**Kick-off: left prosthetic hand, medium size**

We are to develop a myoelectric prosthetic hand, together with the socket that carries it on the forearm. The buyer is a group of limb clinics that lends hands to people who have lost one below the elbow. A hand goes out for some months of workshop, kitchen and garden use, comes back, and goes to the next wearer. They want 1,000 a year.

**Size and mass**
- At most 210 mm from wrist to middle fingertip, and 95 mm across the palm.
- At most 900 g for hand, socket and battery.

**Grip**
- 30 N between the thumb and two fingers, and 26 N between the thumb and the side of the index finger.
- Fingers close fully in 1.2 s.

**Loads at rest**
- 32 N bending any open fingertip back, 44 N sideways on the index fingertip, 40 N on the thumb's pad.
- A 152 N bag on the closed fingers, held without draining the battery.
- 500 N on the knuckles toward the wrist, as when getting up from a chair.

**Hard use**
- A finger knocked from behind must recover by itself.
- After an overload, a clinic must be able to repair the finger with hand tools.
- Dust, sweat and rain are normal.

**Wrist**
- The wearer turns the hand and takes it off with the other hand, without tools. No twist or pull may free it.

**Fixed neighbours**
- The limb: scanned for each wearer. A medium one measures 72 x 78 mm at the elbow and ends 132 mm in front of it.
- The clinics' 7.4 V battery, 65 x 36 x 18 mm, and their two skin electrodes, 27 x 18 x 9.5 mm.

The maker is a small precision engineering firm. Two fitters assemble everything at the bench, and nobody there is trained in hand lay-up.

# The design

## What a fingertip does to its drive

The finger bends at the knuckle and at a middle joint, which a cross link couples to it. With the finger open, the middle joint turns 1.86 times as fast as the knuckle. So 32 N on the middle fingertip, 85 mm out, acts like 32 x (85 + 1.86 x 43) = 5.3 N m at the knuckle. This case sizes the drive train; the motor's own grip loads it far less.

The bag puts 152 N about 113 mm in front of the wrist: 17 N m with the forearm level.

## Holding a bag with no current

| Finger drive | At the brief's limits | Verdict |
|---|---|---|
| Cord and drum | Light, but needs a brake in each finger to hold the bag | Out |
| Worm in the knuckle | Wheel radius about 5.5 mm: 5.3 N m puts 960 N on a tooth or two | Out |
| Lead screw in the palm, pulling a link | 450 N, shared by more than five turns of thread with the finger open | Chosen |

The link pulls 11.7 mm from the pivot, hence 5.3 / 0.0117 = 450 N. The screw is M4 x 0.7. Its slope is 0.7 / (π x 3.55) = 0.06, below the friction of greased steel on bronze, so it locks itself.

The motor gives 6.2 mN m at stall on 6.9 V. Through a 4:1 gearhead and a 31:17 spur pair, together at 85%, and the screw at 35%, that is 121 N at the nut. The finger gets 1.4 to 1.5 N m at the ends of its travel and 1.8 N m between.

## Four drives in a short palm

In line, screw housing and motor would reach 61 + 37 = 98 mm behind the knuckle. The little finger's knuckle stands 87 mm from the wrist plate's rear face, and the plate and the frame's flange take 9 of those. The knuckles would move 20 mm forward, which uses up the length limit. So each motor lies beside its screw, 9.6 mm away, joined to it by the spur pair.

A thrust ball bearing in the housing takes the 450 N. A push the other way goes into a flanged bronze bush in the gear plate.

## A finger that gives way

The link's cross pin lies in a curved slot. An open finger struck from behind folds about 28° along the slot, up to a lug on the cross link, and a spring at the middle joint brings it back.

For overload, the link is two castings joined by a brass pin with two 1.35 mm necks. Their 2.86 mm² shear at about 235 MPa, or 670 N. That is 48 N on the fingertip, 1.5 times the rating. The pin goes before the screw, nut or rails. Whether it also goes before the plastic fingertip, where the cross link's pin then bears 48 x 43 / 2.7 = 760 N, is to be tested; if not, the fingertip needs a stronger seat for that pin.

## Sideways loads at the knuckle

44 N on the index fingertip, 80 mm out, is carried by two bearings 5.45 mm apart: 44 x 80 / 5.45 = 650 N each. A ball race that fits bears about 180 N. Flanged bronze bushes carry it at 650 / (3 x 3.05) = 71 MPa. The rails are hardened stainless steel, 1.5 mm thick, joined by a bridge with haunches.

## The thumb

Its flexion is driven, and its swing between key grip and opposed grip is set by hand. A sixth gearmotor would add 18 g to a hand that already struggles with its mass limit. Two sprung balls hold each position with about 0.9 N m. They run on a separate track of hardened steel, since the bracket is brass.

A 16:1 gearmotor gives 249 N at the thumb's nut. The torque is 2.6 N m open and 3.3 N m at 19°, where the thumb meets the index finger.

## A wrist that turns but does not let go

A twist lock suits a fixed wrist. This one turns all the way round, so a twist must never free it. Two opposite latches run in an unbroken groove, and either holds alone. One hook bears on 1.1 x 7.85 mm: 18 MPa under the hanging bag. The hand comes off only while both buttons are pinched. Two balls click in 24 seats and hold about 1.2 N m. The seats are in a hardened steel plate, glued to the rear of an aluminium spigot: together about 31 g, against 80 g all in steel.

## The forearm

Only the inner socket changes with the wearer, so it is printed to the scan. The outer shell is the same for all. With no laminators, it is moulded; its taper from 83 to 55 mm lets the core out at the elbow end. Its wall thins from 2 mm at the rim, where the inner socket's screws are countersunk, to about 1.5 mm; the inner socket's is 1.8 mm. At 2 and 2.4 mm throughout, the two would weigh some 35 g more. The thin walls need a load test before release. The battery lies in a tray on the inner socket and comes out with it.

## Materials and processes

| Pieces | Material | Process, and what it asks |
|---|---|---|
| Chassis, separate knuckles | Aluminium 6061-T6 | Milled; open slots for a slitting saw |
| Palm frame | Aluminium A356 | Investment cast; filleted fins, seats milled |
| Drive housings | Aluminium 6063-T6 | Extruded and sawn, then bored, with a turned sleeve; one outline behind it |
| Gear plates; cross links | Stainless 304; spring steel 301 | Laser cut; flat |
| Lead screws; nuts with inserts | Stainless 303; aluminium 7075-T6, phosphor bronze | Turned |
| Finger rails | Stainless 420 | Investment cast, reamed, hardened |
| Link castings, thumb bracket | Silicon brass (entered in the program as CC754S) | Investment cast, drilled |
| Thumb frame | Aluminium 7075-T6 | Milled |
| Covers, shells | PC-ABS | Injection moulded; drafted |
| Fingertips | PA6-GF30 | Injection moulded; cored |
| Gaiter; pads | CR; NBR rubber | Rubber moulded |
| Wrist spigot | Aluminium 7075-T6 | Turned and milled; hard anodised, since it turns in an aluminium ring |
| Click plate, latches | Stainless 420 | Turned and drilled; milled. Both hardened |
| Inner socket | PA12 | Powder printed |

Motors, thrust bearings, dowel and taper pins, electrodes, battery and connectors are bought.

## Leads

No wire enters a finger. Five flat six-core leads run from the motors to one board under the back cover; the thumb's has slack for its swing. A coaxial connector with slip rings crosses the wrist. Five stalled motors draw 5 x 1.6 = 8 A, which is its full rating. That leaves nothing for the board, so the control software must cap the motors' total current.

## Assembly and repair

1. The click plate is glued to the spigot. Springs and latches go into the spigot, and the wrist plate shuts them in. The palm frame is screwed on.
2. Each finger drive is built on its gear plate as a unit and screwed to the chassis.
3. Index and little finger are built on the chassis. Middle and ring finger come on separate knuckles with two screws each. One taper pin joins each finger to its nut.
4. The chassis goes onto two dowels and three screws. Palm shell, thumb, board, back cover and gaiter follow.
5. The forearm is built apart, and the hand plugs in last.

A worn drive is changed as a unit. The taper pins go in as neighbouring fingers are fitted, so an index repair may mean taking the middle finger off first.

## Check against the brief

| Target | Result |
|---|---|
| 210 mm long, 95 mm palm | Met: about 188 and 85 mm |
| 900 g | Missed: estimated at 943 g, of which the hand is 621 g. At least 43 g, and what the finger sleeves and the locks of wrist and thumb add, must go before release. They are still to be found in the brass and steel of the hand |
| 30 N, thumb and two fingers | To be tested. 1.68 N m over an effective 88 mm gives 19 N a finger; after angles, about 33 N together |
| 26 N, thumb on index finger | To be tested: on an object 15 mm thick the thumb has closed by 10° and its lever is 11.8 mm, which gives 249 x 0.0118 / 0.101 = 29 N. Where thumb and index finger touch, more than 30 N; with the thumb fully open, on some 30 mm, only 2.57 / 0.101 = 25 N, a miss. The thumb's crank or gearing must gain that newton, unless the buyer, still to be asked, sets 26 N for thinner objects |
| Close in 1.2 s | 21.5 mm at 22 mm/s = 1.0 s empty; to be tested under load |
| 32 N on a fingertip | To be tested: the shear pin stands 670 N against 450 N, but the cross link puts 32 x 43 / 2.7 = 510 N on a 2 mm pin in the plastic fingertip |
| 44 N sideways | To be tested: 71 MPa on the bushes, an estimated 520 MPa at the bridge |
| 40 N on the thumb | To be tested: by calculation at most 185 MPa in the frame's arm and 265 MPa in the tip link |
| 152 N bag, 500 N on the knuckles | Held without current; palm frame estimated at 70 and 60 MPa, to be tested together with the socket's thin walls |
| Recovers from knocks, hand-tool repair | Provided for; to be tested |
| Wrist | Missed in one point: only its clicks keep an off-centre bag from turning it. Met: no tools, and no twist frees it. The bag's straight pull puts only 18 MPa on one hook; what its 17 N m with the forearm level does to latches and ring is to be worked out and tested |
| Dust, sweat, rain | Missed at the fingers, whose linkages are open: they need sleeves over their joints, which aren't in the model yet. The gaiter covers palm and thumb root, but the back cover has no seal, so the board must be coated. The return springs are stainless wire, since plain spring steel would rust. What grit, sweat and rain do to the other finger joints and the drives behind them is to be tested |
| Limb, battery, electrodes | Met for the medium limb: the socket has room for 72 x 78 mm, 45 + 87 = 132 mm deep. The battery's open tray is 69 x 38 mm inside, with foam at the ends; the electrodes' windows are 27.1 x 18.1 mm. Which larger limbs fit the common shell must be worked out from the clinics' scans |
| 1,000 a year, lent for months | Not shown: two fitters must build some 20 a week, so a trial build has to give the hours for one. Wear of nuts and bushes needs a cycling test |

Two weak spots come with hand-set joints. A bag handle more than 1.2 / 152 = 8 mm off the wrist's axis can turn the wrist. About 14 N sideways on the thumb, away from its stop, pushes it out of its detent. Stiffer detents would be hard to set with one hand. Either could drop a heavy bag or a hot pan, so before release the wrist needs a load-tested lock against turning that the setting hand opens, separate from its latches. A bag on the little finger alone, 37 mm off the axis, turns the wrist with 152 x 0.037 = 5.6 N m. Still to be worked out are a catch that holds this, its place beside the two latches, and a button that is not pinched along with theirs. The thumb's swing joint is shut inside the gaiter, so its lock, needed before release as well, must be worked through the rubber; it is still to be designed. Wearers must also be taught to rest a weight on the fingers, never against the side of the thumb. A card in the box of each hand must say so.

The model that follows still lacks the finger sleeves, the locks of wrist and thumb, and the last 43 g of savings.

design.py (build123d, millimetres) builds the pieces and their assembly, and ends with product, the parts list, where each made piece names the folder of its shop programs. Part 1 of 4:

FILE: design.py
"""Myoelectric prosthetic hand, medium, left, with quick-disconnect wrist, on its forearm socket.

Hand frame: X from the wrist plate to the fingertips, Y toward the thumb, Z out of the palm.
Each finger has the same frame, fanned and rolled, with its origin on the knuckle pivot.
"""
import math
from bisect import bisect
from collections import namedtuple
from functools import cache
from itertools import accumulate

from build123d import *


Finger = namedtuple("Finger", "pivot fan roll size bent")
Size = namedtuple("Size", "proximal middle")
Bearing = namedtuple("Bearing", "d width flange")
Head = namedtuple("Head", "d high cone")
Hole = namedtuple("Hole", "at way d depth finish through sink", defaults=("drill", True, 0))
PITCH = {1.6: 0.35, 2: 0.4, 2.5: 0.45, 3: 0.5, 4: 0.7, 5: 0.8, 5.5: 0.5, 6: 0.5, 12: 1}
COUNTERSUNK = {1.6: Head(3, 1, 3.6), 2.5: Head(4.7, 1.5, 5.5), 3: Head(5.5, 1.65, 6.3)}  # ISO 7046: the head lies flush in a countersink as wide as its cone
RUN = 0.04  # clearance of a running fit
PRESS, GROUND_PRESS = 0.03, 0.02  # interference of a turned part, and of a ground one, in a reamed hole
GLUE = 0.05  # bond line
LEAD_IN = 0.2  # chamfer at the mouth of a pin's bore; the pin has as much again
WRIST_HEIGHT = 45

# ---- Fingers
FINGERS = {  # knuckle pivot, fan, roll, size, and how far the finger stands bent
    "index": Finger((96, 26.5, -10), 2.5, 4, "medium", 0),
    "middle": Finger((98, 6.5, -17), -1.5, 0, "long", 3.5),
    "ring": Finger((95, -14, -17), -5, -3, "medium", 2),
    "little": Finger((87, -34, -13.5), -9.5, -7, "short", 0),
}
SIZES = {"long": Size(42, 29), "medium": Size(39, 25), "short": Size(36, 15)}
SEPARATE = ("middle", "ring")  # their knuckles slide into guides; the other two are part of the chassis
FINGER_RANGE = 90
JOINT_RISE = 2.5  # the middle joint lies this far to the palm side of the knuckle
JOINT_BEND = 13
TIP_BEND = 20
PIVOT_D, PIVOT_THREAD, PIVOT_HEAD, PIVOT_HEAD_T, PIVOT_KEY = 3, 2, 4, 1.2, 1.5  # headed pins, each kept by a screw in its other end
PIN_D = 2
ANCHOR = (4, -4.2)  # cross link's pin in the knuckle
LEVER = (4.8, 2.8)  # cross link's pin in the distal segment
CROSS_PIN = (12, 9)
SLOT = (CROSS_PIN, (15, 5.8), (20, 5))
SLOT_W = 2.1
RAIL_T = 1.5  # hardened: 44 N sideways on a fingertip gives 520 MPa at the bridge at most
RAIL_IN = 4.35  # half gap between the rails at the knuckle
RAIL_END_IN = 5.25  # and at the middle joint
JOG = (14, 8)  # back from the middle joint
BRIDGE = (16, 8)
BRIDGE_Z = (-3.4, -2)
HAUNCH_Y = 3.1  # from here the bridge rises into each rail at 45 degrees, 1.5 thick over the bevel
EAR_R = 4.1
COVER_SET = 0.5  # the rails' bright edge stands above the cover
FORK_IN, FORK_OUT = 3.2, 5.1
POCKET_FLOOR = -3.2
BUSH_D, LINK_BUSH_D = 4, 3
LINK_T, LINK_W = 2, 3  # 32 N on the open fingertip gives 500 MPa in its arch
LINK_KNEE = (22, 0)  # up to here the cross link stays low, under the path of the clevis's eye
LINK_LUG = [(17, 0), (28, 1), (21.8, 4.6, 1), (18.5, 2.3, -1)]  # the folded finger's stop, between the rails: heel, toe, nose and root fillet
SPRING_WIRE, SPRING_R, SPRING_COILS, SPRING_PITCH, SPRING_PRELOAD = 0.6, 2.7, 9, 0.62, 90  # stainless wire: 11.6 N mm open, 24 closed at 57% of its strength
SPRING_LEGS = ((12, 7.5), (6.5, -1.2))  # length and slope: on the bridge, in the distal pocket
TIP_ROWS = [(-3, -5.2, 5.2, -4.4, 4.4, 2.6, 0), (5, -5.6, 5.6, -5, 5.2, 2.6, 0), (21.5, -5.5, 5.5, -4.6, 5.2, 2.5, 0)]
TIP_DOME = 7
PAD_START, PAD_SEAT, PAD_PROUD = 3.5, -0.8, 0.25

# ---- Knuckles and chassis
KNUCKLE_W, KNUCKLE_SLOT, KNUCKLE_EDGE = 7.2, 2.3, 1.2
KNUCKLE_SIDE = [(-2, 5.7, 16), (9.2, -3.6, 1.8), (0, 0, 5.5)]
KNUCKLE_BACK, KNUCKLE_TIP = KNUCKLE_SIDE[0][1] - KNUCKLE_SIDE[0][2], KNUCKLE_SIDE[1][0] + KNUCKLE_SIDE[1][2]
SAW_D, SAW_X = 50, 21.8  # slitting saw for the link's slot
SAW_Z = (-7, 3)
SAW_PATH = [(SAW_X + 18, SAW_Z[0]), *((SAW_X, z) for z in SAW_Z), (SAW_X + 18, SAW_Z[1])]
KNUCKLE_BEARING, KNUCKLE_FLANGE_T = Bearing(5, 3.05, 7.5), 0.65
# The lead screw's rear bush. Its flange takes the thrust of a push on the finger's back: 7 MPa at 32 N on the tip, 27 when the shear pin lets go
SCREW_BEARING, FLANGE_T, END_FLOAT = Bearing(5, 2.5, 7), 0.6, 0.1
FACE_X, BOSS_X, SEAT_X = -5, -12, -16  # front of the block, of the nut bosses, and the drives' seats
STEP_Z, LEDGE_Z = 8, 5.5
BOSS_W, BOSS_TOP, BOSS_EDGE, BOSS_EDGE_LAP, BOSS_EDGE_Z = 13.4, 19.2, 0.6, 0.1, 11.5  # each boss has a chamfer round its face, down to this height
FOOT_SCREW, FOOT_W, STEP_W, POST_ROOT = (-8.5, 5.2), 14, 17, -7.3
LANES = {"index": (-10, 20), "middle": (-13, 14), "ring": (-14, 11.5), "little": (-20, 11)}
BLOCK_BACK, BLOCK_LITTLE_BACK, BLOCK_STEP_Y, BLOCK_FRONT = 78, 69, -18, 94
EDGE_X, EDGE_ANGLE = 83, -7  # the covers end on this slanted plane
BLOCK_TOP = [(38.7, -9), (38, -1), (15, -1.3), (8, -3.3), (-28, -3.4), (-42.5, -4.8), (-43.5, -10)]
REBATE = [(-36, -13.3, 3), (-20, -12.8, 10), (0, -4.7, 20), (17, -11.3, 10), (31.5, -11, 3), (34.5, 12), (-39, 12)]
VALLEYS = [("middle", -14.5, 9.4, 10.7), ("middle", -14.5, -9.4, 8.7), ("ring", -18.5, -9.4, 8.1)]  # the three screw heads between the bosses
VALLEY_W, BLOCK_SCREW_HEAD = 5.2, COUNTERSUNK[2.5].d
KEEPER_ROOM = [(6, 8, 10.5, -2.2), (3, 10.5, 18, -1.2)]  # beside the little knuckle, for its pivot screw and the key: width, from, to, floor

# ---- Finger drive
NUT_Z, NUT_D, NUT_PIN_X = 13, 7, -3.5
NUT_TIP, NUT_TAIL, NUT_SLOT, NUT_SLOT_END = 2.4, -30, 3.2, -2.7  # from the nut's pin
NUT_BORE, NUT_FLOOR = 4.2, -3.3  # blind, so that it keeps the grease in and dirt out
INSERT_D, INSERT_L, INSERT_RUNOUT = 5.5, 8, 1.5  # the bronze thread in the nut's tail
NUT_COLLAR_D, NUT_COLLAR_T = 7.7, 1.5  # stops the nut when the finger is open
NUT_STOP = NUT_PIN_X + NUT_TAIL + NUT_COLLAR_T
TAPER_D, TAPER_L = 2, 6  # small end; 1:50 as in ISO 2339
CLEVIS_L = math.dist((NUT_PIN_X, NUT_Z), CROSS_PIN)
# 32 N on the open fingertip pulls the clevis with 450 N. The shear pin parts at its two necks at 670 N; the castings then stand at 125 MPa in their
# least section, and the cross pin at 1200
CLEVIS_JOINT, SHEAR_PIN_D, SHEAR_PRESS, SHEAR_NECK = (8, 0), 2, 0.02, (1.35, 0.5)
CLEVIS_W, CLEVIS_TONGUE, CLEVIS_GAP, CLEVIS_PLAY, CLEVIS_EYE_W, CLEVIS_R, CLEVIS_EDGE = 5.6, 2.9, 2.5, 0.1, 4.8, 2.4, 2.1
GEAR_MODULE, PINION_TEETH, WHEEL_TEETH, GEAR_W, BACKLASH = 0.4, 17, 31, 2.7, 0.04
MOTOR_Z = NUT_Z - GEAR_MODULE * (PINION_TEETH + WHEEL_TEETH) / 2
MOTOR_D, MOTOR_L, MOTOR_NOSE, SHAFT_D = 10, 37, 6, 2
SLEEVE_D = 8.6
WHEEL_BORE, PINION_BORE = 2.5, SHAFT_D + 0.03
FLAT = 0.2  # depth of the driving flat on each shaft
LEAD_X, LEAD_ANGLE, LEAD_NOTCH = -22.3, 228, (5, -24)  # the motor's lead is laid into a notch, with its plug on: width and end
LEAD_T = 0.7  # flat cable, cores of AWG 28
HOUSING_END, THRUST_X = -61, -55.5
HOUSING_SCREW = (6.3, -1)
PLATE_SCREWS, PLATE_LOBE = [(4.2, 8.6), (-4.2, 8.6)], 2.2
PLATE_T = 2
THRUST_D, THRUST_W = 9, 4  # F4-9M thrust ball bearing
SCREW_D, SCREW_TIP, COLLAR_D, JOURNAL_D = 4, -28.6, 7.5, PIVOT_D - 0.03
COLLAR_T = THRUST_X - THRUST_W - HOUSING_END - FLANGE_T - END_FLOAT
GEAR_X = HOUSING_END - PLATE_T - 0.5

# ---- Thumb
SWING_AXIS, SWING_OUT, SWING_RANGE = (15, 22), 61, 63  # the stop screw is set for tripod grip: the pad stands midway between index and middle finger
THUMB_ROOT, THUMB_RISE, THUMB_RANGE = (20, 14.5), 34, 35
THUMB_PIVOT = (0, 7)
THUMB_JOINT = (73, 7.5)
THUMB_TIP_BEND = 20
THUMB_ROWS = [(22.8, -9.5, 11.5, -10.5, 10.5, 3.2, 0), (36, -9.5, 11.5, -10.5, 10.5, 3.2, 0), (52, -9, 11, -10, 10, 3.2, 0), (69.5, -7.5, 9.8, -8.8, 8.8, 3.2, 0)]
THUMB_WALL = 1.2
CUFF_BEAD, CUFF_X = [(27.7, -0.3), (28, 0.7), (29.3, 0.7), (29.4, -0.3)], (26.8, 33)  # a bead round the covers, X and height, and the length over which the gaiter's cuff hugs them
THUMB_PANEL = [(33, -9.9, 6.4), (48, -9.6, 6.2), (63, -8.7, 5.6)]  # the flat panel on the side that faces the fingers: X, height, half width
THUMB_TIP_ROWS = [(2, -7.6, 7.6, -14, 1.5, 2.8, -6), (10, -8, 8, -14.6, 1.2, (2.4, 3.2), -7), (32, -8, 8, -13.6, -1, (2, 3.4), -8.5)]
THUMB_TIP_DOME = 12
THUMB_TIP_BACK, THUMB_PAD_START = 6, 10
THUMB_W, THUMB_GAP, THUMB_LINK_T = 12, 8, 1  # frame, its two forks, and the links beside it
THUMB_TONGUE = THUMB_GAP - 0.3  # bracket and tip, as cast
THUMB_ANCHOR, TIP_ANCHOR, TIP_LEVER = (-5, -5.5), (1, 12), (3, -7.4)
TIP_LEVER_Y = 1  # the lever stands to the link's side alone, and leaves the motor's lead its way
THUMB_NUT_X, THUMB_NUT_L, THUMB_NUT_H = 7.5, 6, 7
THUMB_SCREW_TIP, THUMB_THRUST_X, THUMB_MOTOR_X, THUMB_MOTOR_L, THUMB_BLOCK_END = 3.5, 20, 29.5, 38, 50
THUMB_TOP, TRIM_X, MOTOR_PLATE_H = 7.5, 7.5, 9.2
THUMB_COVER_SCREW, THUMB_COVER_SEAT, THUMB_COVER_PEG = (25.5, -5.3), 8.5, (47, 5.8)
STUD_L, STUD_HEAD, STUD_NECK = 4, 3.4, (2.5, THUMB_LINK_T + 0.1)  # pressed in up to the neck, on which the link turns
HUB_X, HUB_R, SWING_SHAFT_D = (10.2, 25), 4.3, 4
TAIL_L, TAIL_R, TAIL_T = 10, 2.5, 4.8  # the bracket's tail swings between its stops
DETENT_XS, DETENT_R, DETENT_END, DETENT_BALL, DETENT_SEAT = (12.4, 17.3), 10, 19.5, 4, 2.4  # each ball climbs 37 degrees out of its seat
# 38 N. Two greased balls hold 0.9 N m at the thumb and 1.2 N m at the wrist, or 0.66 and 0.8 with no friction at all
DETENT_SPRING, DETENT_WIRE, DETENT_COILS, DETENT_FREE = (4, 7.6), 0.8, 5, 9.35
DETENT_BORE = 4.2
TRACK_RIDGE, TRACK_SLOPE, TRACK_SCREW_R = (7.1, 7.7), 25, 9.9  # the balls run on a hardened saddle, screwed onto a ridge of the bracket: the ridge's flat top and its apex
BALL_IN_SEAT, BALL_ON_SPRING = (math.sqrt(DETENT_BALL ** 2 - d ** 2) / 2 for d in (DETENT_SEAT, DETENT_SPRING[0] - 2 * DETENT_WIRE))

# ---- Palm. Rows of the hard shell, which the gaiter covers: X of the back, X of the palm, how far the palm's row is bowed,
# Y of the two sides, the palm from thumb side to little finger, and the back from little finger to thumb side
PALM_SIDES = (38.7, -43.5)
BACK_ARCH = [(-39.5, -19), (-22, -25), (0, -26.5), (18, -23.5), (34.5, -16.5)]
PALM_ROWS = [
    (3, 3, 0, (24, -24), [(22.2, 8.9), (17, 16.7), (9.2, 21.9), (0, 23.7), (-9.2, 21.9), (-17, 16.7), (-22.2, 8.9)], [(-20.8, -12.3), (-12, -21), (0, -24.3), (12, -21), (20.8, -12.3)]),
    (10, 10, 0.1, (27, -31), [(25, 8.5), (19, 16), (10, 20.5), (-1, 21.5), (-12, 19), (-21, 13), (-28, 6)], [(-27.5, -13), (-15, -22), (0, -24.6), (13.5, -21.5), (24, -13)]),
    (20, 20, 0.2, (33, -35.5), [(31, 7.5), (23, 15), (11, 19), (-2, 19.5), (-14, 17), (-24, 11), (-32, 4)], [(-31.5, -14), (-17, -23), (0, -25), (15.5, -22), (28.5, -14)]),
    (34, 34, 0.4, (37.5, -39), [(35.7, 6.5), (26, 14.3), (12, 17.5), (-2, 17.5), (-15, 15), (-27, 9.5), (-35.5, 2)], [(-35.5, -16), (-19, -24), (0, -25.7), (17, -22.7), (33, -15.5)]),
    (48, 48, 0.6, (38.7, -41), [(37, 5.5), (26, 13.5), (12, 14.5), (-2, 14), (-16, 12.5), (-28, 8.5), (-37, 0.5)], [(-38, -17.5), (-21, -24.5), (0, -26.2), (18, -23), (34, -16)]),
    (60, 61, 0.8, (38.7, -42.5), [(36.7, 4.3), (26, 12.5), (12, 11.5), (-2, 10), (-16, 9), (-29.5, 8), (-38.5, 0)], [(-39, -18.5), (-22, -25), (0, -26.5), (18, -23.5), (34, -16.3)]),
    (69, 71, 0.95, (38.7, -43.2), [(36, 3.5), (26, 11.5), (12, 8.5), (-2, 6.5), (-16, 6), (-30, 7), (-39, -0.5)], BACK_ARCH),
    (76, 77.5, 1, PALM_SIDES, [(35.5, 3), (26, 10.3), (12, 6.3), (-2, 4), (-16, 3.6), (-30, 5.8), (-39, -1)], BACK_ARCH),
    (81, 81, 1, PALM_SIDES, [(34.5, 1), (26, 7.5), (12, 3.2), (-2, 1), (-16, 0.6), (-30, 3), (-38, -2.5)], BACK_ARCH),
    (85, 83, 1, PALM_SIDES, [(34, -2.5), (25, 2), (12, -2), (-2, -4), (-16, -4.5), (-30, -2.5), (-38, -6)], BACK_ARCH),
    (91, 91, 0, PALM_SIDES, [(34, -6), (25, -4), (12, -6), (-2, -7), (-16, -7), (-30, -7), (-38, -8)], BACK_ARCH),
]
PALM_SECTIONS = 30
BOW_Y, BOW_R = 18, 130  # the row of knuckles is an arc
SEAM_SLOPE = -0.11  # back cover and palm shell part along Z = slope x X
SHELL_WALL, GAITER_WALL = 1.5, 1.3
GAITER_EDGE_Z, BAND = -13, (7, 19)
GROOVES, GROOVE_PITCH, GROOVE_W, GROOVE_DEPTH = (70.5, 30), 6.2, 1, 0.5
GROOVE_R, GROOVE_FAN = 150, 1.6  # arcs, which fan out toward the little finger
# Bellows: centre, swing, rise, half length from heel to crotch, half width
BELLOWS_ROWS = [((27, 12, 7), 14, 89, 22.5, 19), ((26.5, 15, 16.5), 25, 85, 23, 18.5), ((26, 20.5, 23), 42, 79, 22.8, 17), ((26, 27, 27.5), 54, 71, 22, 15.6),
                ((29.5, 33.5, 31), 60, 62, 19.7, 14.3), ((36.5, 39, 35), 61, 50, 15.3, 13), ((46, 44, 38), 61, 34, 12, 12)]
FOLDS = [1.1, 1.8, 2.5, 3.3, 4.2, 5]  # along the rows
FOLD = [(-0.36, 0), (-0.14, 0.7), (0, 1), (0.08, 0.7), (0.13, 0)]
FOLD_INSIDE = [(-0.36, 0), (-0.17, 0.6), (-0.06, 0.8), (0.02, 0)]
FOLD_H, BELLOWS_WALL = 1.1, 0.8  # hollow folds in rubber of 40 Shore A. Opposed, the thumb stretches their outer side by 40%, and they pull back with 0.3 N m
SWITCH_AT, SWITCH_SIZE, SWITCH_T = (59, -2.5), (24, 16), 0.5
RIDGE_Y, RIDGE_L, RIDGE_H, RIDGE_R = (26.5, 7, -13.5, -34), 11, 0.8, 7  # each knuckle runs out in a ridge on the back cover
WRIST_NOTCH = (2.5, 4)
SHELL_END = {1: -14.5, -1: -0.1}  # palm shell and back cover, behind the covers' edge

# ---- Palm frame and board
FRAME_FLANGE, FRAME_FLANGE_D, ROOF_Z = (5, 9), 38.5, (3.1, 7.6)
# Each fin grows out of the roof over 20 mm. Rows: X, Y of its two sides, Z of its heel and its top. The 152 N bag gives 55 MPa at the fins and 70 at the webs; 500 N on the knuckles, 60
FINS = [[(35, 15, 15.6, 3.4, 7.6), (42, 14.7, 16.9, -1, 7.6), (49, 14.5, 17.3, -7, 7.6), (56, 14.3, 17.6, -12, 7.6), (BLOCK_BACK, 13.8, 18.7, -14, -3.2)],
        [(35, -1.7, 1.5, 3.4, 7.6), (42, -2.2, 1.3, -1, 7.6), (49, -2.8, 1.2, -7, 7.6), (56, -3.4, 1, -12, 7.6), (BLOCK_BACK, -5.3, 0.4, -15, -3.2)],
        [(35, -16.8, -14.8, 3.4, 7.6), (42, -18.4, -15.8, -1, 7.6), (49, -19.7, -16.4, -7, 7.6), (56, -20.9, -17, -11.3, 7.6), (BLOCK_LITTLE_BACK, -23.2, -18.1, -11.3, -3.2)]]
ROOF = [(8, -18), (14.5, -19.5, 2.5), (19, -13.5), (26, -14), *((x, y) for x, y, *_ in FINS[2][:-1]), *((x, y) for x, _, y, *_ in FINS[0][-2::-1]), (29, 15.4), (29, 20), (12, 20), (8, 18)]
WEBS, WEB_EDGE = [(-13.5, -8.5), (8.5, 14)], [(9, -4.5), (19, -4.5), (28.5, 3.1)]
DOWELS, DOWEL_L, DOWEL_OUT = [(16.3, -11.5), (-2.5, -12.5)], 6, 2.4  # locate the chassis on the fins' milled ends
RIBS = [((-13.5, -10), [(9, 14), (22, 14.3), (31, 13.2), (48, 10), (56, 7.9)]), ((-10, -2.8), [(19, 9), (25, 12.3), (32, 12.3), (34.5, 9.5)]), ((-2.8, 0.7), [(19, 12.3), (44, 12.3), (56, 8.9)]),
        ((0.7, 9), [(29, 12.3), (41, 12.3), (46, 9)]), ((9, 14), [(29, 15), (40, 13.7), (56, 9.8)])]
ROOF_WINDOW = (FRAME_FLANGE[1], 19, WEBS[0][1], WEBS[1][0], 1.5)
FIN_FILLET, BOARD_POST_Z = 1.5, -11.3
LUGS, CHEEK_X, CHEEK_FLOOR = [(6, 10), (25.2, 29)], 20, 9
BACK_SCREWS, BACK_POST_Z, PALM_SCREWS, SCREW_GRIP = [(14.5, -19.5), (14.5, 17.5)], -15, [(38, -6.4), (50, 5.3)], 2.5
BOARD_Z, BOARD_T, BOARD_HOLE_D, BOARD_SCREWS = -20.4, 0.8, 2.2, [(11.6, -1), (73, -1.6)]
BOARD = [(9.8, -6.5, 1), (15, -11.5, 1), (31, -13.5, -1), (34, -15, 1), (44.5, -17, -1), (47.5, -20.5, 1), (67.5, -20.5, 1), (69.5, -16.5, -1), (75, -14.5, 1), (75, 11, 1), (44, 11, 1),
         (34, 10, 1), (31, 8.6, -1), (13, 6.6, 1), (9.8, 4, 1)]
# Molex Pico-EZmate sockets under the back cover: middle, the heading on which the lead leaves, and ways
SOCKETS = {"index": ((58, 8.6), 90, 6), "middle": ((69.5, 6.2), 0, 6), "ring": ((63, -18.2), 270, 6), "little": ((52.8, -18.2), 270, 6), "thumb": ((26.8, -9), 270, 6),
           "program": ((57.5, 1.5), 0, 2), "reed": ((18.8, -6.5), 270, 2)}
LEAD_WAYS = {  # round the board's edge to each socket: place and direction
    "index": [((68, 20.3, -13.8), (-1, 0, -0.3)), ((58, 17.2, -20.3), (0, -1, -1))],
    "middle": [((77.1, 3.4, -20.4), (0, 0.8, -1))],
    "ring": [((69, -17.2, -19.2), (-1, -0.1, 0.1)), ((63, -22.6, -19.9), (0, 0, -1))],
    "little": [((58, -32.5, -17.3), (-1, 0.9, -0.4)), ((52.8, -24.5, -21), (0, 1, -0.4))],
    "thumb motor": [((0, 0, 0), (1, 0, 0)), ((2.1, -3, 0.4), (0, -1, 0)), ((-1, -6.2, 1), (-1, -0.1, 0)), ((-10, -6.9, 1), (-1, 0, 0))],  # from the motor's end
    "thumb": [((15, 0.5, 4), (0, 0, -1)), ((22, -7, -11), (1, -1.2, -1)), ((26.8, -14.7, -19.7), (0, 0, -1))],
    "reed": [((13, -2, 5), (0, 0, -1)), ((17.5, -9, -11), (0.3, -0.7, -1)), ((18.8, -13.5, -20), (0, 0, -1)), ((18.8, -11.4, -21.9), (0, 1, -0.1))],
    # The switch's two leads lie in a loop of 50 mm, so that they are plugged with the back cover lifted; from their hole in the cover
    "program": [((0, 0, -26.5), (0, 0, 1)), ((-4, 0, -23.8), (-1, 0, 0)), ((-11, 3, -23.7), (0, 1, 0)), ((-4, 5.6, -23.6), (1, 0, 0)), ((7, 5.6, -23.6), (1, 0, 0)),
                ((12, 2, -23.4), (0, -1, 0)), ((9, 0, -23), (-1, 0.5, 0.2))],
}
SOCKET_PITCH, SOCKET_L, SOCKET_H = 1.2, 4.5, 1.55
SWITCH_TAIL, VIBRATOR_AT, VIBRATOR = (55, -2.5), (55, -10.5), (8, 2.1)
WRIST_SOCKET, WRIST_SOCKET_SIZE = (22.3, 3.9), (15.8, 6.1, 2)  # Molex Pico-Lock, eight ways, its mouth at the board's edge

WRIST_D, WRIST_T, WRIST_HUB_D, WRIST_PILOT_D = 50, 2.5, 42, 18
NECK_D, NECK_X, SPIGOT_D, SPIGOT_X, SPIGOT_BORE = 37, (-6, 0.8), 34, -20, 16
NOSE_D, NOSE_TAPER, LAND_X, WRIST_PLAY = 33.4, (31.6, 2.6), -9.2, 0.08  # two short lands, which meet their bores last and cannot wedge
WRIST_SCREWS, WRIST_PCD = (100, 210, 320), 31
LIGHTENING, LIGHTENING_R = (122, 155, 188, 298, 343, 16), 12
LATCH_ANGLES, LATCH_X, LATCH_STROKE = (65, 245), -11, 1.7
LATCH_W, LATCH_PLAY, LATCH_CORNER, HOOK_X, HOOK_RAMP = 8, 0.15, 2.6, (-15, -10), 2.2  # the hook's lead-in rises at 30 degrees
LATCH_FOOT, LATCH_WAIST, HOOK_R, BUTTON_R = 10.5, 16.4, 18.1, 27.5  # from the wrist's axis: the button lies level with the forearm shell, and above the neck's rims when pinched
# 16 N seated, against 10 N of friction under the detents' thrust, and 24 N pinched
LATCH_SPRING, LATCH_WIRE, LATCH_COILS, LATCH_FREE = (5.5, 6.9), 0.7, 4, 10.2
CLICKS, CLICK_R, CLICK_BALLS = 24, 14, (0, 180)
CLICK_PLATE_D, CLICK_PLATE_T = (20, 32.6), 1.5  # the balls run on a hardened plate, glued over a lip of the aluminium spigot: the lip, and the nose's taper where they meet
CLICK_LIP, CLICK_SCREW = (3.7, 0.55), 5  # each ball goes in from behind, up to a lip that keeps it; a set screw backs its spring
COUPLING_D, COUPLING_TAIL, COUPLING_END, COAX_D = 43, (37, -23), -36, 12
COAX_BOSS_R, CLICK_BOSS_R = 8, 5  # the ring's tail is pared down to these

# ---- Forearm socket
FOREARM_ROWS = [(-200, -45, 38, -45, 38, 2), (-150, -44, 37, -44, 37, 2), (-100, -39, 35, -39, 35, 2), (-60, -33, 31, -33, 31, 2), (-30, -28.5, 28.5, -28.5, 28.5, 2), (-7, -27.5, 27.5, -27.5, 27.5, 2)]
FOREARM_WALL, FOREARM_THIN = 2, 1.5  # at the rim, where the socket's screws are sunk, and in the front face; and between them
# The battery lies on foam, between two foam pads, in an open tray on the inner socket, and comes out with it. An elastic strap holds it down and lets it swell
BATTERY, BATTERY_AT, BATTERY_EDGE, BATTERY_PAD, BATTERY_LINER, STRAP = (65, 36, 18), (-76, -1, -7), 3, (22, 16, 2), (62, 32, 2), (12, 1)
TRAY_WALL, TRAY_PLAY, TRAY_TOP, TRAY_CORNER, TRAY_ROOT_D = 1.5, 1, 4, 4.5, 24
TRAY_SOCKET_X, BATTERY_SOCKET, SIGNAL_SOCKET = -21, (21, 5.2, 10.2), (11, 3.8, 7.5)
SUPPLY_PLUG, SUPPLY_PLUG_Z = (7, 6.5, 3.5), -0.5  # half of it lies in the back of the coaxial plug
SIGNAL_COIL, SIGNAL_COIL_AT = (8.5, 9, 3), (-48, -1, 15)  # radius, pitch, turns
FOREARM_WAYS = {  # place and direction
    "pack": [((-108.5, -14.5, -1.2), (-1, 0, 0)), ((-113, -20.5, -0.9), (-0.4, -1, 0)), ((-113.8, -24.3, -5), (0, 0, -1))],
    # A loop of 160 mm to the power switch: like the coiled signal cord, it reaches past the shell's mouth, where both are plugged
    "battery": [((-72, -24.6, -9), (1, 0, 0)), ((-64, -24.2, -15.5), (0, 0.3, -1)), ((-72, -19.5, -22.5), (-1, 0.1, -0.1)), ((-122, -18, -29.5), (-1, 0, -0.1)),
                ((-129, -10.5, -34), (0, 1, -0.25)), ((-122, -3, -34), (1, 0, 0.1))],
    # 90 mm from the power switch: it is plugged into the coupling in front of the shell
    "supply": [((-58, 4.5, -25.3), (0, 1, 0.2)), ((-64, 10, -27), (-1, 0, -0.1)), ((-71, 15, -25), (0, 1, 0.6)), ((-64, 18.5, -21.5), (1, 0, 0.1)), ((-42, 12.5, -21.8), (1, -0.1, 0)),
               ((-36.8, 13, -16), (0, 0.1, 1))],
    "electrode 1": [((-126, 27.5, -6), (1, -0.3, -0.15))],
    "electrode 2": [((-128, -33, 3), (1, 0.6, 0.7)), ((-118, -4, 22.5), (0, 1, 0)), ((-115, 19.5, 1), (0.3, 0.3, -1))],
}
# The limb's room, from the shell's rim: X, half width, half height. It is 132 deep from the elbow's condyles, and its two wings close in above them by 7 a side
LIMB_ROWS = [(-76, 32, 40), (-65, 29, 38), (-45, 36, 39), (-10, 34, 36), (25, 31.5, 35), (50, 30, 33.5), (87, 26, 28)]
LIMB_DOME, CUP_WALL = 24, 1.8
CUP_TRIM = [(-62, 10, 12), (-62, -14, 12), (-22, -50), (100, -50), (100, 50), (-5, 50), (-22, 36, -10)]  # low in the elbow's crease, higher behind it
CUP_BANDS = [(0, 12, 78.8, 78.5), (45, 50, 77.9, 77.7)]  # from, to, diameters: they bear in the shell and take the bending, the screws only the pull
ELECTRODE, ELECTRODE_AT = (27, 9.5, 18), (28.5, 33.3)
CUP_SCREWS, CUP_SCREW_X, CUP_INSERT = (45, 135, 225, 315), 7, (4, 3)
PORT_AT, PORT_D, PORT_SLOPE = (-70, -1.2, -33.7), 12, 8


# ---------------------------------------------------------------- Frames
ALONG_X = Plane.YZ.location  # stands a turned piece's axis along X
ALONG_Y = Rot(-90, 0, 0)
FLIP = Rot(180, 0, 0)
EDGE = Pos(EDGE_X, 0, 0) * Rot(0, 0, EDGE_ANGLE)
SHELF = Pos(*BATTERY_AT)
PORT = Pos(*PORT_AT) * Rot(90, 0, PORT_SLOPE)
SWING = Pos(0, *SWING_AXIS) * Rot(-SWING_OUT, 0, 0)


def side(point, angle=0.0, y=0.0):
    """A place in a limb's plane of bending: at (x, z), raised by angle."""
    return Pos(point[0], y, point[1]) * Rot(0, -angle, 0)


def turned(point, angle, about=(0, 0)):
    c, s = math.cos(math.radians(angle)), math.sin(math.radians(angle))
    return about[0] + c * point[0] - s * point[1], about[1] + s * point[0] + c * point[1]


def heading(a, b):
    return math.degrees(math.atan2(b[1] - a[1], b[0] - a[0]))


def spot(frame, *point):
    return tuple((frame * Pos(*point)).position)


def way(frame, *direction):
    return tuple((frame * Pos(*direction)).position - frame.position)


def knuckle_frame(name):
    finger = FINGERS[name]
    return Pos(*finger.pivot) * Rot(0, 0, finger.fan) * Rot(finger.roll, 0, 0)


def middle_joint(size):
    return SIZES[size].proximal, JOINT_RISE


def lever_pin(size):
    return turned(LEVER, JOINT_BEND, middle_joint(size))


THUMB = SWING * side(THUMB_ROOT, THUMB_RISE)
THUMB_TIP = THUMB * side(THUMB_JOINT, -THUMB_TIP_BEND)


# ---------------------------------------------------------------- Sketches and features
def belt(*wheels):
    """The face inside a belt that runs anticlockwise round circles (x, y, r); a negative r is a hollow, none a corner."""
    wheels = [(Vector(w[0], w[1]), w[2] if len(w) > 2 else 0) for w in wheels]
    runs, edges = [], []
    for (a, ra), (b, rb) in zip(wheels, wheels[1:] + wheels[:1]):
        run = (b - a).normalized().rotate(Axis.Z, math.degrees(math.asin((ra - rb) / (b - a).length)))
        out = Vector(run.Y, -run.X)
        runs.append((a + out * ra, b + out * rb, run))
    for (start, end, run), (following, _, _) in zip(runs, runs[1:] + runs[:1]):
        edges.append(Edge.make_line(start, end))
        if (following - end).length > 1e-6:
            edges.append(Edge.make_tangent_arc(end, run, following))
    return Face(Wire(edges))


def window(x0, x1, y0, y1, r=0.0):
    return belt((x0 + r, y0 + r, r), (x1 - r, y0 + r, r), (x1 - r, y1 - r, r), (x0 + r, y1 - r, r))


def disc(centre, d):
    return Pos(*centre) * Face(Wire.make_circle(d / 2))


def across(sketch, y0, y1, mode=Mode.ADD, at=Location()):
    """Extrudes a side view (x, z) from y0 to y1."""
    return extrude(at * (Plane.XZ.offset(-y0) * sketch), y1 - y0, dir=way(at, 0, 1, 0), mode=mode)


def along(sketch, x0, x1, mode=Mode.ADD, at=Location()):
    """Extrudes an end view (y, z) from x0 to x1."""
    return extrude(at * (Plane.YZ.offset(x0) * sketch), x1 - x0, dir=way(at, 1, 0, 0), mode=mode)


def upright(sketch, z0, z1, mode=Mode.ADD, at=Location()):
    """Extrudes a plan (x, y) from z0 to z1."""
    return extrude(at * Pos(0, 0, z0) * sketch, z1 - z0, dir=way(at, 0, 0, 1), mode=mode)


def lathe(profile, mode=Mode.ADD, at=Location()):
    """Revolves corners (diameter, z) about Z."""
    outline = Face(Wire.make_polygon([spot(at, d / 2, 0, z) for d, z in profile]))
    return revolve(outline, Axis(at.position, way(at, 0, 0, 1)), mode=mode)


def rod(d, z0, z1, edge=0.2, bore=0):
    """The profile of a chamfered pin or bush."""
    return [(bore, z0), (d - 2 * edge, z0), (d, z0 + edge), (d, z1 - edge), (d - 2 * edge, z1), (bore, z1)]


def pilot(hole):
    """Diameter and depth of the drill that a hole starts with."""
    if hole.finish == "tap":
        return round(hole.d - PITCH[hole.d], 2), hole.depth + (0 if hole.through else 2.5 * PITCH[hole.d])
    if hole.finish == "ream":
        return round(hole.d - (0.2 if hole.d > 3.5 else 0.1), 1), hole.depth + (0 if hole.through else 0.6)
    return hole.d, hole.depth


def drill(holes):
    for hole in holes:
        d, depth = pilot(hole)
        mouth = [(0, 0), (hole.sink, 0), (hole.d, (hole.sink - hole.d) / 2)] if hole.sink else [(0, 0), (hole.d, 0)]
        floor = [(0, depth)] if hole.through else [(d, hole.depth), (d, depth), (0, depth + 0.3 * d)]
        lathe(list(dict.fromkeys(mouth + [(hole.d, hole.depth)] + floor)), Mode.SUBTRACT, Plane(hole.at, z_dir=hole.way).location)


def cross_hole(point, d, half, finish="ream"):
    return Hole((point[0], half, point[1]), (0, -1, 0), d, 2 * half, finish)


def pin_hole(point, d, y, finish="ream"):
    """A hole across a limb, chamfered in the face at y, where its pin goes in."""
    return Hole((point[0], y, point[1]), (0, -math.copysign(1, y), 0), d, 2 * abs(y), finish, sink=d + 2 * LEAD_IN)


def ball_seat(at, into):
    return Hole(at, into, DETENT_SEAT - 0.8, 0.6, through=False, sink=DETENT_SEAT)


def placed(frame, holes):
    return [hole._replace(at=spot(frame, *hole.at), way=way(frame, *hole.way)) for hole in holes]


# ---------------------------------------------------------------- Lofted bodies
def section(x, y0, y1, z0, z1, n, mid, slope, half_only):
    """The outline across X: y0 to y1 wide at height mid, z0 to z1 high; n is 2 for an ellipse, 6 nearly square."""
    y, half, edges = (y0 + y1) / 2, (y1 - y0) / 2, []
    for high, power in zip((z1 - mid, z0 - mid), n):
        lean = min(slope * abs(high), 0.6 * half)
        turns = [k * math.pi / 400 for k in range(401)]
        rise = [abs(math.sin(t)) ** (2 / power) if 0 < k < 400 else 0 for k, t in enumerate(turns)]
        fine = [(y + (half - lean * r) * math.copysign(abs(math.cos(t)) ** (2 / power), math.cos(t)), mid + high * r) for t, r in zip(turns, rise)]
        run = [0, *accumulate(math.dist(a, b) for a, b in zip(fine, fine[1:]))]
        spots = [(bisect(run, s := run[-1] * k / 12) - 1, s) for k in range(1, 12)]
        points = [fine[0], *([a + (b - a) * (s - run[i]) / (run[i + 1] - run[i]) for a, b in zip(fine[i], fine[i + 1])] for i, s in spots), fine[-1]]
        ways = [Vector(0, -lean, sign * high).normalized() * (run[-1] / 12) for sign in (1, -1)]
        edges.append(Edge.make_spline([Vector(x, *p) for p in points], ways, parameters=list(range(13)), scale=False))
    return Wire([edges[half_only < 0], Edge.make_line((x, y0, mid), (x, y1, mid))] if half_only else edges)


def dome(row, depth):
    """Rows that close an end over depth."""
    x, y0, y1, z0, z1, n, mid = row
    y = (y0 + y1) / 2
    return [(x + depth * (1 - math.sqrt(1 - f * f)), y + (y0 - y) * f, y + (y1 - y) * f, mid + (z0 - mid) * f, mid + (z1 - mid) * f, n, mid)
            for f in (0.12, 0.2, 0.3, 0.4, 0.5, 0.6, 0.7, 0.8, 0.87, 0.93, 0.97, 0.99, 1)]


def even(rows, steps, count):
    """Rows of numbers at even steps, on curves that pass through the given ones and never overshoot them."""
    rates = [[(v - u) / h for u, v in zip(a, b)] for a, b, h in zip(rows, rows[1:], steps)]
    slopes = [rates[0], *([2 * p * q / (p + q) if p * q > 0 else 0 for p, q in zip(a, b)] for a, b in zip(rates, rates[1:])), rates[-1]]
    for i in range(count):
        s, k = i * sum(steps) / (count - 1), 0
        while k < len(steps) - 1 and s > steps[k]:
            s, k = s - steps[k], k + 1
        t, h = s / steps[k], steps[k]
        yield [(1 + 2 * t) * (1 - t) ** 2 * a + t * (1 - t) ** 2 * h * p + t * t * (3 - 2 * t) * b + t * t * (t - 1) * h * q
               for a, b, p, q in zip(rows[k], rows[k + 1], slopes[k], slopes[k + 1])]


def grown(rows, by):
    return [(x, y0 - by, y1 + by, z0 - by, z1 + by, *rest) for x, y0, y1, z0, z1, *rest in rows]


def body(rows, start=0, end=0, half=0, past=0.0, draft=1.5):
    """A smooth solid along X through rows (x, y0, y1, z0, z1, n, mid). start, end: the depth of a dome that closes
    that end; half: 1 or -1 gives what lies above or below mid; past: how far an open end runs on."""
    rows = [(*r[:6], r[6] if len(r) > 6 else (r[3] + r[4]) / 2) for r in rows]
    rows[:1] = dome(rows[0], start) if start else [(rows[0][0] - past, *rows[0][1:])]
    rows[-1:] = dome(rows[-1], -end)[::-1] if end else [(rows[-1][0] + past, *rows[-1][1:])]
    rows = [(*r[:5], *(r[5] if isinstance(r[5], tuple) else (r[5], r[5])), r[6]) for r in rows]
    steps = [math.hypot(b[0] - a[0], max(abs(v - u) for u, v in zip(a[1:5], b[1:5]))) for a, b in zip(rows, rows[1:])]
    return Solid.make_loft([section(*r[:5], r[5:7], r[7], math.tan(math.radians(draft)), half) for r in even(rows, steps, 20)])


def loop(points, cuts):
    """A smooth closed curve through points, in lengths that meet at the points numbered in cuts."""
    count = len(points)
    whole = Edge.make_spline(points, periodic=True, parameters=list(range(count + 1))).geom_adaptor()
    runs = [range(a, b + 1) for a, b in zip(cuts, (*cuts[1:], cuts[0] + count))]
    return Wire([Edge.make_spline([points[k % count] for k in run], [Vector(whole.DN(k % count, 1)) for k in (run[0], run[-1])], parameters=list(run), scale=False) for run in runs])


def seam_to_seam(points, leave, arrive):
    """A smooth curve through points that leaves the seam and comes back to it in the given directions."""
    ways = [leave * (points[1] - points[0]).length, arrive * (points[-1] - points[-2]).length]
    return Edge.make_spline(points, ways, parameters=list(range(len(points))), scale=False)


def palm_points(out, past=0.0):
    """The palm's rows as rings of points, moved outward by out; the wrist end runs on by past."""
    rings = []
    for back_x, palm_x, bow, sides, palm, back in PALM_ROWS:
        thumb_side, little_side = (Vector(back_x, y, SEAM_SLOPE * back_x) for y in sides)
        rings.append([thumb_side, *(Vector(palm_x - bow * (y - BOW_Y) ** 2 / (2 * BOW_R), y, z) for y, z in palm), little_side, *(Vector(back_x, y, z) for y, z in back)])
    moved = []
    for i, ring in enumerate(rings):
        before, after, row = rings[max(i - 1, 0)], rings[min(i + 1, len(rings) - 1)], []
        for k, point in enumerate(ring):
            normal = ((ring[(k + 1) % len(ring)] - point).normalized() + (point - ring[k - 1]).normalized()).cross(after[k] - before[k]).normalized()
            if k in (0, 8):
                normal = Vector(0, 1 / math.copysign(math.hypot(normal.Y, normal.Z), normal.Y), 0)
            elif i in (0, len(rings) - 1):
                normal = Vector(0, normal.Y, normal.Z).normalized()
            row.append(point + normal * out - Vector(past, 0, SEAM_SLOPE * past) * (i == 0))
        moved.append([v for point in row for v in point])
    steps = [sum((q - p).length for p, q in zip(a, b)) for a, b in zip(rings, rings[1:])]
    return [[Vector(row[k:k + 3]) for k in range(0, len(row), 3)] for row in even(moved, steps, PALM_SECTIONS)]


@cache
def palm_body(out, half=0, past=0.0, sunk=0.0):
    """The palm, grown by out: whole, or its palm side (1) or back (-1), which then reaches sunk past the seam."""
    wires = []
    for ring in palm_points(out, past):
        for k in (0, 8):
            ring[k] -= Vector(0, 0, half * sunk)
        palm, back = (seam_to_seam(points, Vector(0, -0.04, 1) * s, Vector(0, -0.04, -1) * s) for s, points in ((1, ring[:9]), (-1, ring[8:] + ring[:1])))
        if half:
            curve = palm if half > 0 else back
            wires.append(Wire([curve, Edge.make_line(curve @ 1, curve @ 0)]))
        else:
            wires.append(Wire([palm, back.trim(0, 0.5), back.trim(0.5, 1)]))
    return Solid.make_loft(wires)


def bellows_ring(t, out):
    """The bellows' outline at t along its rows, grown by out."""
    rows = [(*centre, *rest) for centre, *rest in BELLOWS_ROWS]
    rows = [[2 * a - b for a, b in zip(*rows[:2])], *rows, [2 * b - a for a, b in zip(*rows[-2:])]]
    k = min(max(int(t), 0), len(rows) - 4)
    u = t - k
    x, y, z, swing, rise, length, width = (b + u * (c - a + u * (2 * a - 5 * b + 4 * c - d + u * (3 * (b - c) + d - a))) / 2 for a, b, c, d in zip(*rows[k:k + 4]))
    n, points = 2.4 + 0.8 * (t / 6) ** 2, []
    for i in range(20):
        s, c = math.sin(i * math.tau / 20), math.cos(i * math.tau / 20)
        reach = (abs(s) ** n + abs(c) ** n) ** (-1 / n)
        points.append((0, (width + out) * s * reach, (length + out) * c * reach))
    frame = Pos(x, y, z) * Rot(-swing, 0, 0) * Rot(0, -rise, 0)
    return loop([spot(frame, *p) for p in points], (0, 7, 14))


@cache
def bellows(inside=False):
    """The thumb's bellows, or the room inside it, which follows each fold."""
    last = len(BELLOWS_ROWS) - 1
    if inside:
        rings = [(t, -GAITER_WALL) for t in (-0.1, 0.5)] + [(t + step, high * FOLD_H - BELLOWS_WALL) for t in FOLDS for step, high in FOLD_INSIDE]
        rings += [(last - 0.55, -BELLOWS_WALL), (last - 0.25, -GAITER_WALL), (last + 0.1, -GAITER_WALL)]
    else:
        rings = [(0, 0), (0.5, 0)] + [(t + step, high * FOLD_H) for t in FOLDS for step, high in FOLD] + [(last - 0.55, 0), (last - 0.25, 0), (last - 0.1, 0.5), (last, 0.2)]
    wires = [bellows_ring(*ring) for ring in rings]
    skin = [Face.make_surface_from_curves(*pair) for a, b in zip(wires, wires[1:]) for pair in zip(a.edges(), b.edges())]
    return Solid(Shell([Face(wires[0]), *skin, Face(wires[-1])])).fix()


# ---------------------------------------------------------------- Fingers
def rail_side(size, inset=0.0, back=0.0):
    """A proximal rail seen from the side; inset lowers its palm edge, back deepens its other edge."""
    length, ear = SIZES[size].proximal, EAR_R + inset / 2
    lower = [(7.5, -4.3), (11, -back), (length - 10, -back), (length - 6, -2.3)] if back else [(length - 8, 1.5, 5)]
    return belt((0, 0, ear), *lower, (length, JOINT_RISE, ear), (29.5, 14, -8 - inset), (*CROSS_PIN, 2.7 - inset), (6.4, 7, -2.8))


def rail_plan(size, out):
    """The gap between the rails seen from the palm, widened by out."""
    length = SIZES[size].proximal
    edge = [(-8, RAIL_IN + out), (length - JOG[0], RAIL_IN + out), (length - JOG[1], RAIL_END_IN + out), (length + 8, RAIL_END_IN + out)]
    return belt(*((x, -y) for x, y in edge), *edge[::-1])


def slot_line():
    return Edge.make_three_point_arc(*SLOT)


def pin_slot(width):
    with BuildSketch() as slot:
        SlotArc(slot_line(), width)
    return slot.sketch


def proximal_holes(size):
    return [pin_hole((0, 0), PIVOT_D, -RAIL_IN - RAIL_T), pin_hole(middle_joint(size), PIVOT_D, -RAIL_END_IN - RAIL_T)]


def bridge_section():
    """The bridge seen from the fingertip: a trough."""
    low, high = BRIDGE_Z
    edge = [(8, low), (8, high + 8 - HAUNCH_Y), (HAUNCH_Y, high)]
    return belt(*edge, *((-y, z) for y, z in edge[::-1]))


@cache
def proximal_casting(size):
    length = SIZES[size].proximal
    with BuildPart() as casting:
        across(rail_side(size), -8, 8)
        upright(rail_plan(size, 0), -10, 15, Mode.SUBTRACT)
        along(bridge_section(), length - BRIDGE[0], length - BRIDGE[1])
        upright(rail_plan(size, RAIL_T), -10, 15, Mode.INTERSECT)
        for s in (1, -1):  # bevels under the cover's round back
            along(belt((s * 2.6, -4.6), (s * 8, -4.6), (s * 8, 0.8)), 4, length - 4, Mode.SUBTRACT)
    return casting.part


def make_proximal(size):
    with BuildPart() as proximal:
        add(proximal_casting(size))
        across(pin_slot(SLOT_W), -8, 8, Mode.SUBTRACT)
        drill(proximal_holes(size))
    return proximal.part

@cache
def cover_room(size):
    """The inside of a proximal cover, with the notches for knuckle and middle joint."""
    length, wires = SIZES[size].proximal, []
    for x, gap in ((-8, RAIL_IN), (length - JOG[0], RAIL_IN), (length - JOG[1], RAIL_END_IN), (length + 8, RAIL_END_IN)):
        w, floor = gap + RAIL_T + GLUE, BRIDGE_Z[0] - GLUE - 3.4 * (x < 0)
        edge = [(w + 0.2, 18), (w, w - 7.3), (floor + 7.3, floor)]
        wires.append(Wire.make_polygon([(x, y, z) for y, z in edge] + [(x, -y, z) for y, z in edge[::-1]]))
    near, far = RAIL_IN + RAIL_T + GLUE, RAIL_END_IN + RAIL_T + GLUE
    with BuildPart() as room:
        add(Solid.make_loft(wires, ruled=True))
        for edge in ([(-9, near), (6, near), (10.5, 4), (12.6, 2.2)], [(length - 7, 4), (length - 5.5, far), (length + 9, far)]):
            extrude(Pos(0, 0, -9) * belt(*((x, -y) for x, y in edge), *edge[::-1]), 27, taper=-0.6)
    return room.part


@cache
def cover_form(size):
    length = SIZES[size].proximal
    rows = [(x, -w, w, back, 30, (9, n), 1) for x, w, back, n in
            ((-5, 7.7, -7, 6), (3, 7.7, -6.8, 5), (13, 7.2, -6.1, 3), (length - 17, 7.2, -5.5, 3), (length - 8, 8, -5.1, 3.3), (length + 5, 8, -5, 5))]
    with BuildPart() as cover:
        add(body(rows, draft=0.5))
        across(rail_side(size, COVER_SET, 8), -10, 10, Mode.INTERSECT)
        across(pin_slot(SLOT_W + 0.3), -10, 10, Mode.SUBTRACT)
        for point in ((0, 0), middle_joint(size)):  # room for the screw heads
            across(disc(point, PIVOT_HEAD + 0.4), -10, 10, Mode.SUBTRACT)
    return cover.part


def make_proximal_cover(size):
    with BuildPart() as cover:
        add(cover_form(size))
        add(cover_room(size), mode=Mode.SUBTRACT)
    return cover.part


def tip_frame(size):
    return side((SIZES[size].middle, 0), TIP_BEND)


def pad_room(gap=0.0):
    """What the pad takes of the fingertip. Its seat is a shallow ridge, which keys it sideways."""
    rings = [Wire.make_polygon([(x, y, z) for x, z in ((PAD_START + gap - 0.15 * abs(y), PAD_SEAT + gap - 0.08 * abs(y)), (30, PAD_SEAT + gap - 0.08 * abs(y)),
                                                        (30, 10), (PAD_START + gap + 0.5 - 0.15 * abs(y), 10))]) for y in (-8, 0, 8)]
    return Solid.make_loft(rings, ruled=True)


@cache
def distal_room(size):
    """The fork's gap and the cored pocket behind it"""
    end = SIZES[size].middle - 1
    rings = [Plane.YZ.offset(x) * window(-w, w, z0, z1, 0.4).outer_wire() for x, w, z0, z1 in ((0, FORK_IN - 0.1, POCKET_FLOOR, 3), (end, FORK_IN - 0.5, POCKET_FLOOR + end / 45, 2.4))]
    gap = [Wire.make_polygon([(x, s * (FORK_IN + (3 - x) / 90), z) for x, z in ((-9, -10), (1, -10), (3.4, -2), (7.6, 0), (10, 10), (-9, 10))]) for s in (1, -1)]
    with BuildPart() as room:
        add(Solid.make_loft(rings, ruled=True))
        add(Solid.make_loft(gap, ruled=True))
    return room.part


DISTAL_HOLES = [cross_hole((0, 0), BUSH_D, 7), cross_hole(LEVER, PIN_D - 0.05, 7, "drill")]


@cache
def distal_form(size):
    middle = SIZES[size].middle
    rows = [(-6, -6.3, 6.3, -6.3, 6, 4, 0), (4, -6.6, 6.6, -6.8, 6, 3.6, 0), (middle - 5, -6.3, 6.3, -6, 5.6, 2.8, 0), (middle + 4, -6.1, 6.1, -5.6, 5.4, 2.7, 0)]
    ears = belt((0, 0, 4.9), (3, 12, 6), (-14, 12), (-14, -12), (-1, -12))
    with BuildPart() as distal:
        add(body(rows, end=5))
        add(tip_frame(size) * body(TIP_ROWS, end=TIP_DOME))
        add(tip_frame(size) * pad_room(), mode=Mode.SUBTRACT)
        across(belt((0, 0, 4.6), (7, -9), (70, -9), (70, 25), (14, 25), (3, 6.5)), -8, 8, Mode.INTERSECT)
        for s in (1, -1):  # flats for the rails' ears
            across(ears, s * FORK_OUT, s * 9, Mode.SUBTRACT)
    return distal.part


def make_distal(size):
    with BuildPart() as distal:
        add(distal_form(size))
        add(distal_room(size), mode=Mode.SUBTRACT)
        drill(DISTAL_HOLES)
    return distal.part


def make_tip_pad():
    with BuildPart() as pad:
        add(Pos(PAD_PROUD, 0, 0) * body(grown(TIP_ROWS, PAD_PROUD), end=TIP_DOME))
        add(pad_room(GLUE), mode=Mode.INTERSECT)
    return pad.part


# ---------------------------------------------------------------- Gaiter
def boss_outline(name, out=0.0):
    """A nut boss seen from the front: square for the two inner fingers, arched for the outer ones."""
    half = BOSS_W / 2 + out
    if name in SEPARATE:
        return belt((-half, 3), (half, 3), (half - 1.5, BOSS_TOP + out - 1.5, 1.5), (1.5 - half, BOSS_TOP + out - 1.5, 1.5))
    return belt((-half, 3), (half, 3), (0, BOSS_TOP + out - half, half))


def groove_cutters():
    """Six grooves cross the palm and end on its sides; the last two are broken off before the thumb's root."""
    with BuildPart() as cutters:
        for k in range(6):
            at = Pos(GROOVES[0] - k * GROOVE_PITCH, GROOVES[1], 0) * Rot(0, 0, -k * GROOVE_FAN)
            ring = at * (disc((-GROOVE_R, 0), 2 * GROOVE_R + GROOVE_W) - disc((-GROOVE_R, 0), 2 * GROOVE_R - GROOVE_W))
            for y0, y1 in ((-60, 60),) if k < 4 else ((-60, -7 - 3 * (k - 4)), (28 + 4 * (k - 4), 60)):
                upright(ring & window(0, 90, y0, y1), -6, 25)
        add(palm_body(GAITER_WALL - GROOVE_DEPTH), mode=Mode.SUBTRACT)
    return cutters.part


@cache
def gaiter_openings():
    """What the mould shuts off: the back of the hand, the knuckle block and the notch behind the wrist band."""
    with BuildPart() as openings:
        across(window(BAND[1], 110, -40, GAITER_EDGE_Z, 4), -60, 60)
        across(window(-5, BAND[0], -40, -15, 2), -60, 60)
        along(window(-70, 70, -40, 40), -0.1, 30, at=EDGE)
        for name in FINGERS:
            along(boss_outline(name, 0.2), -21, 0, at=knuckle_frame(name))
        along(belt(*((y, z + 0.2) for y, z in BLOCK_TOP[2:5]), (-39.2, -4.2), (-39.2, -20), (35.4, -20), (35.4, -0.8)), BLOCK_LITTLE_BACK - 1, 95)
        along(window(-41.6, -39, -20, -4.2), BLOCK_LITTLE_BACK + 3.5, 95)
    return openings.part


@cache
def gaiter_form():
    with BuildPart() as form:
        add(palm_body(GAITER_WALL))
        add(groove_cutters(), mode=Mode.SUBTRACT, clean=False)
        add(bellows(), clean=False)
    return form.part


def sleeve_room():
    """The inside of the bellows and of their cuff, which has a groove for the covers' bead."""
    (x0, _), (x1, high), (x2, _), (x3, _) = CUFF_BEAD
    with BuildPart() as room:
        add(bellows(inside=True), clean=False)
        along(window(-25, 25, -25, 25), CUFF_X[0], 50, Mode.SUBTRACT, THUMB)
        add(THUMB * thumb_band([(CUFF_X[0] - 1, GLUE), (x0 - GLUE, GLUE), (x1 - GLUE, high + GLUE), (x2 + GLUE, high + GLUE), (x3 + GLUE, GLUE), (CUFF_X[1], GLUE)]).moved(Rot(90, 0, 0)), clean=False)
    return room.part


@cache
def gaiter_room():
    with BuildPart() as room:
        add(palm_body(GLUE, past=0.2))
        add(sleeve_room(), clean=False)
    return room.part


def make_gaiter():
    with BuildPart() as gaiter:
        add(gaiter_form(), clean=False)
        add(gaiter_openings(), mode=Mode.SUBTRACT, clean=False)
        add(gaiter_room(), mode=Mode.SUBTRACT, clean=False)
    return gaiter.part


# ---------------------------------------------------------------- Chassis and knuckles
KNUCKLE_HOLES = [cross_hole((0, 0), KNUCKLE_BEARING.d, KNUCKLE_W / 2), cross_hole(ANCHOR, PIN_D, KNUCKLE_W / 2)]
FOOT_HOLES = [Hole((FOOT_SCREW[0], s * FOOT_SCREW[1], STEP_Z), (0, 0, -1), 1.8, STEP_Z - LEDGE_Z, sink=COUNTERSUNK[1.6].d) for s in (1, -1)]


@cache
def knuckle_post(root):
    """The rounded post that carries a finger, from x = root."""
    half = KNUCKLE_W / 2
    with BuildPart() as post:
        across(belt((root, KNUCKLE_BACK), *KNUCKLE_SIDE, (root, LEDGE_Z)), -half, half)
        fillet([e for e in post.edges() if abs(e.center().Y) > half - 0.01 and e.center().X > root + 0.01], KNUCKLE_EDGE)
    return post.part


def link_slot(at=Location()):
    across(belt(*((SAW_X, z, SAW_D / 2) for z in SAW_Z)) & window(FACE_X, 14, -14, 10), -KNUCKLE_SLOT / 2, KNUCKLE_SLOT / 2, Mode.SUBTRACT, at)


def make_knuckle():
    half = KNUCKLE_W / 2
    with BuildPart() as knuckle:
        add(knuckle_post(BOSS_X))
        along(window(-half, half, 0, LEDGE_Z), BOSS_X, FACE_X)
        along(window(-FOOT_W / 2, FOOT_W / 2, LEDGE_Z, STEP_Z), BOSS_X, FACE_X)
        link_slot()
        drill(KNUCKLE_HOLES + FOOT_HOLES)
    return knuckle.part


def block_outline():
    """The knuckle block seen from the front; its back follows the cover."""
    with BuildSketch() as outline:
        with BuildLine():
            FilletPolyline(*BLOCK_TOP, radius=3)
            add(seam_to_seam([Vector(*p) for p in (BLOCK_TOP[-1], *BACK_ARCH, BLOCK_TOP[0])], Vector(0.04, -1), Vector(0.04, 1)))
        make_face()
    return outline.sketch


def housing_outline(out=0.0, lobe=1.9):
    """A drive seen from its end: the motor's barrel, a lobe for the fixing screw, and the nut's barrel."""
    return belt((0, MOTOR_Z, 6.2 + out), (*HOUSING_SCREW, 1.8 + out), (8.2, 2.6, out - 2), (*PLATE_SCREWS[0], lobe + out), (0, NUT_Z, 5.5 + out), (*PLATE_SCREWS[1], lobe + out))


def chassis_holes():
    holes = [hole for name, *head in VALLEYS for hole in placed(knuckle_frame(name), [Hole(head, (-1, 0, 0), 2.7, 8, sink=BLOCK_SCREW_HEAD)])]
    holes += [Hole((BLOCK_BACK, *at), (1, 0, 0), PIN_D + 0.07, DOWEL_OUT + 0.3, "ream", False, PIN_D + 3 * LEAD_IN) for at in DOWELS]
    for name in FINGERS:
        own = [Hole((SEAT_X, 0, NUT_Z), (1, 0, 0), SLEEVE_D, BOSS_X - SEAT_X, "ream"), Hole((FACE_X, *HOUSING_SCREW), (-1, 0, 0), 1.8, FACE_X - SEAT_X, sink=COUNTERSUNK[1.6].cone)]
        ledge = [Hole((FOOT_SCREW[0], s * FOOT_SCREW[1], LEDGE_Z), (0, 0, -1), 1.6, 3.2, "tap", False) for s in (1, -1)]
        holes += placed(knuckle_frame(name), own + (ledge if name in SEPARATE else KNUCKLE_HOLES))
    return holes
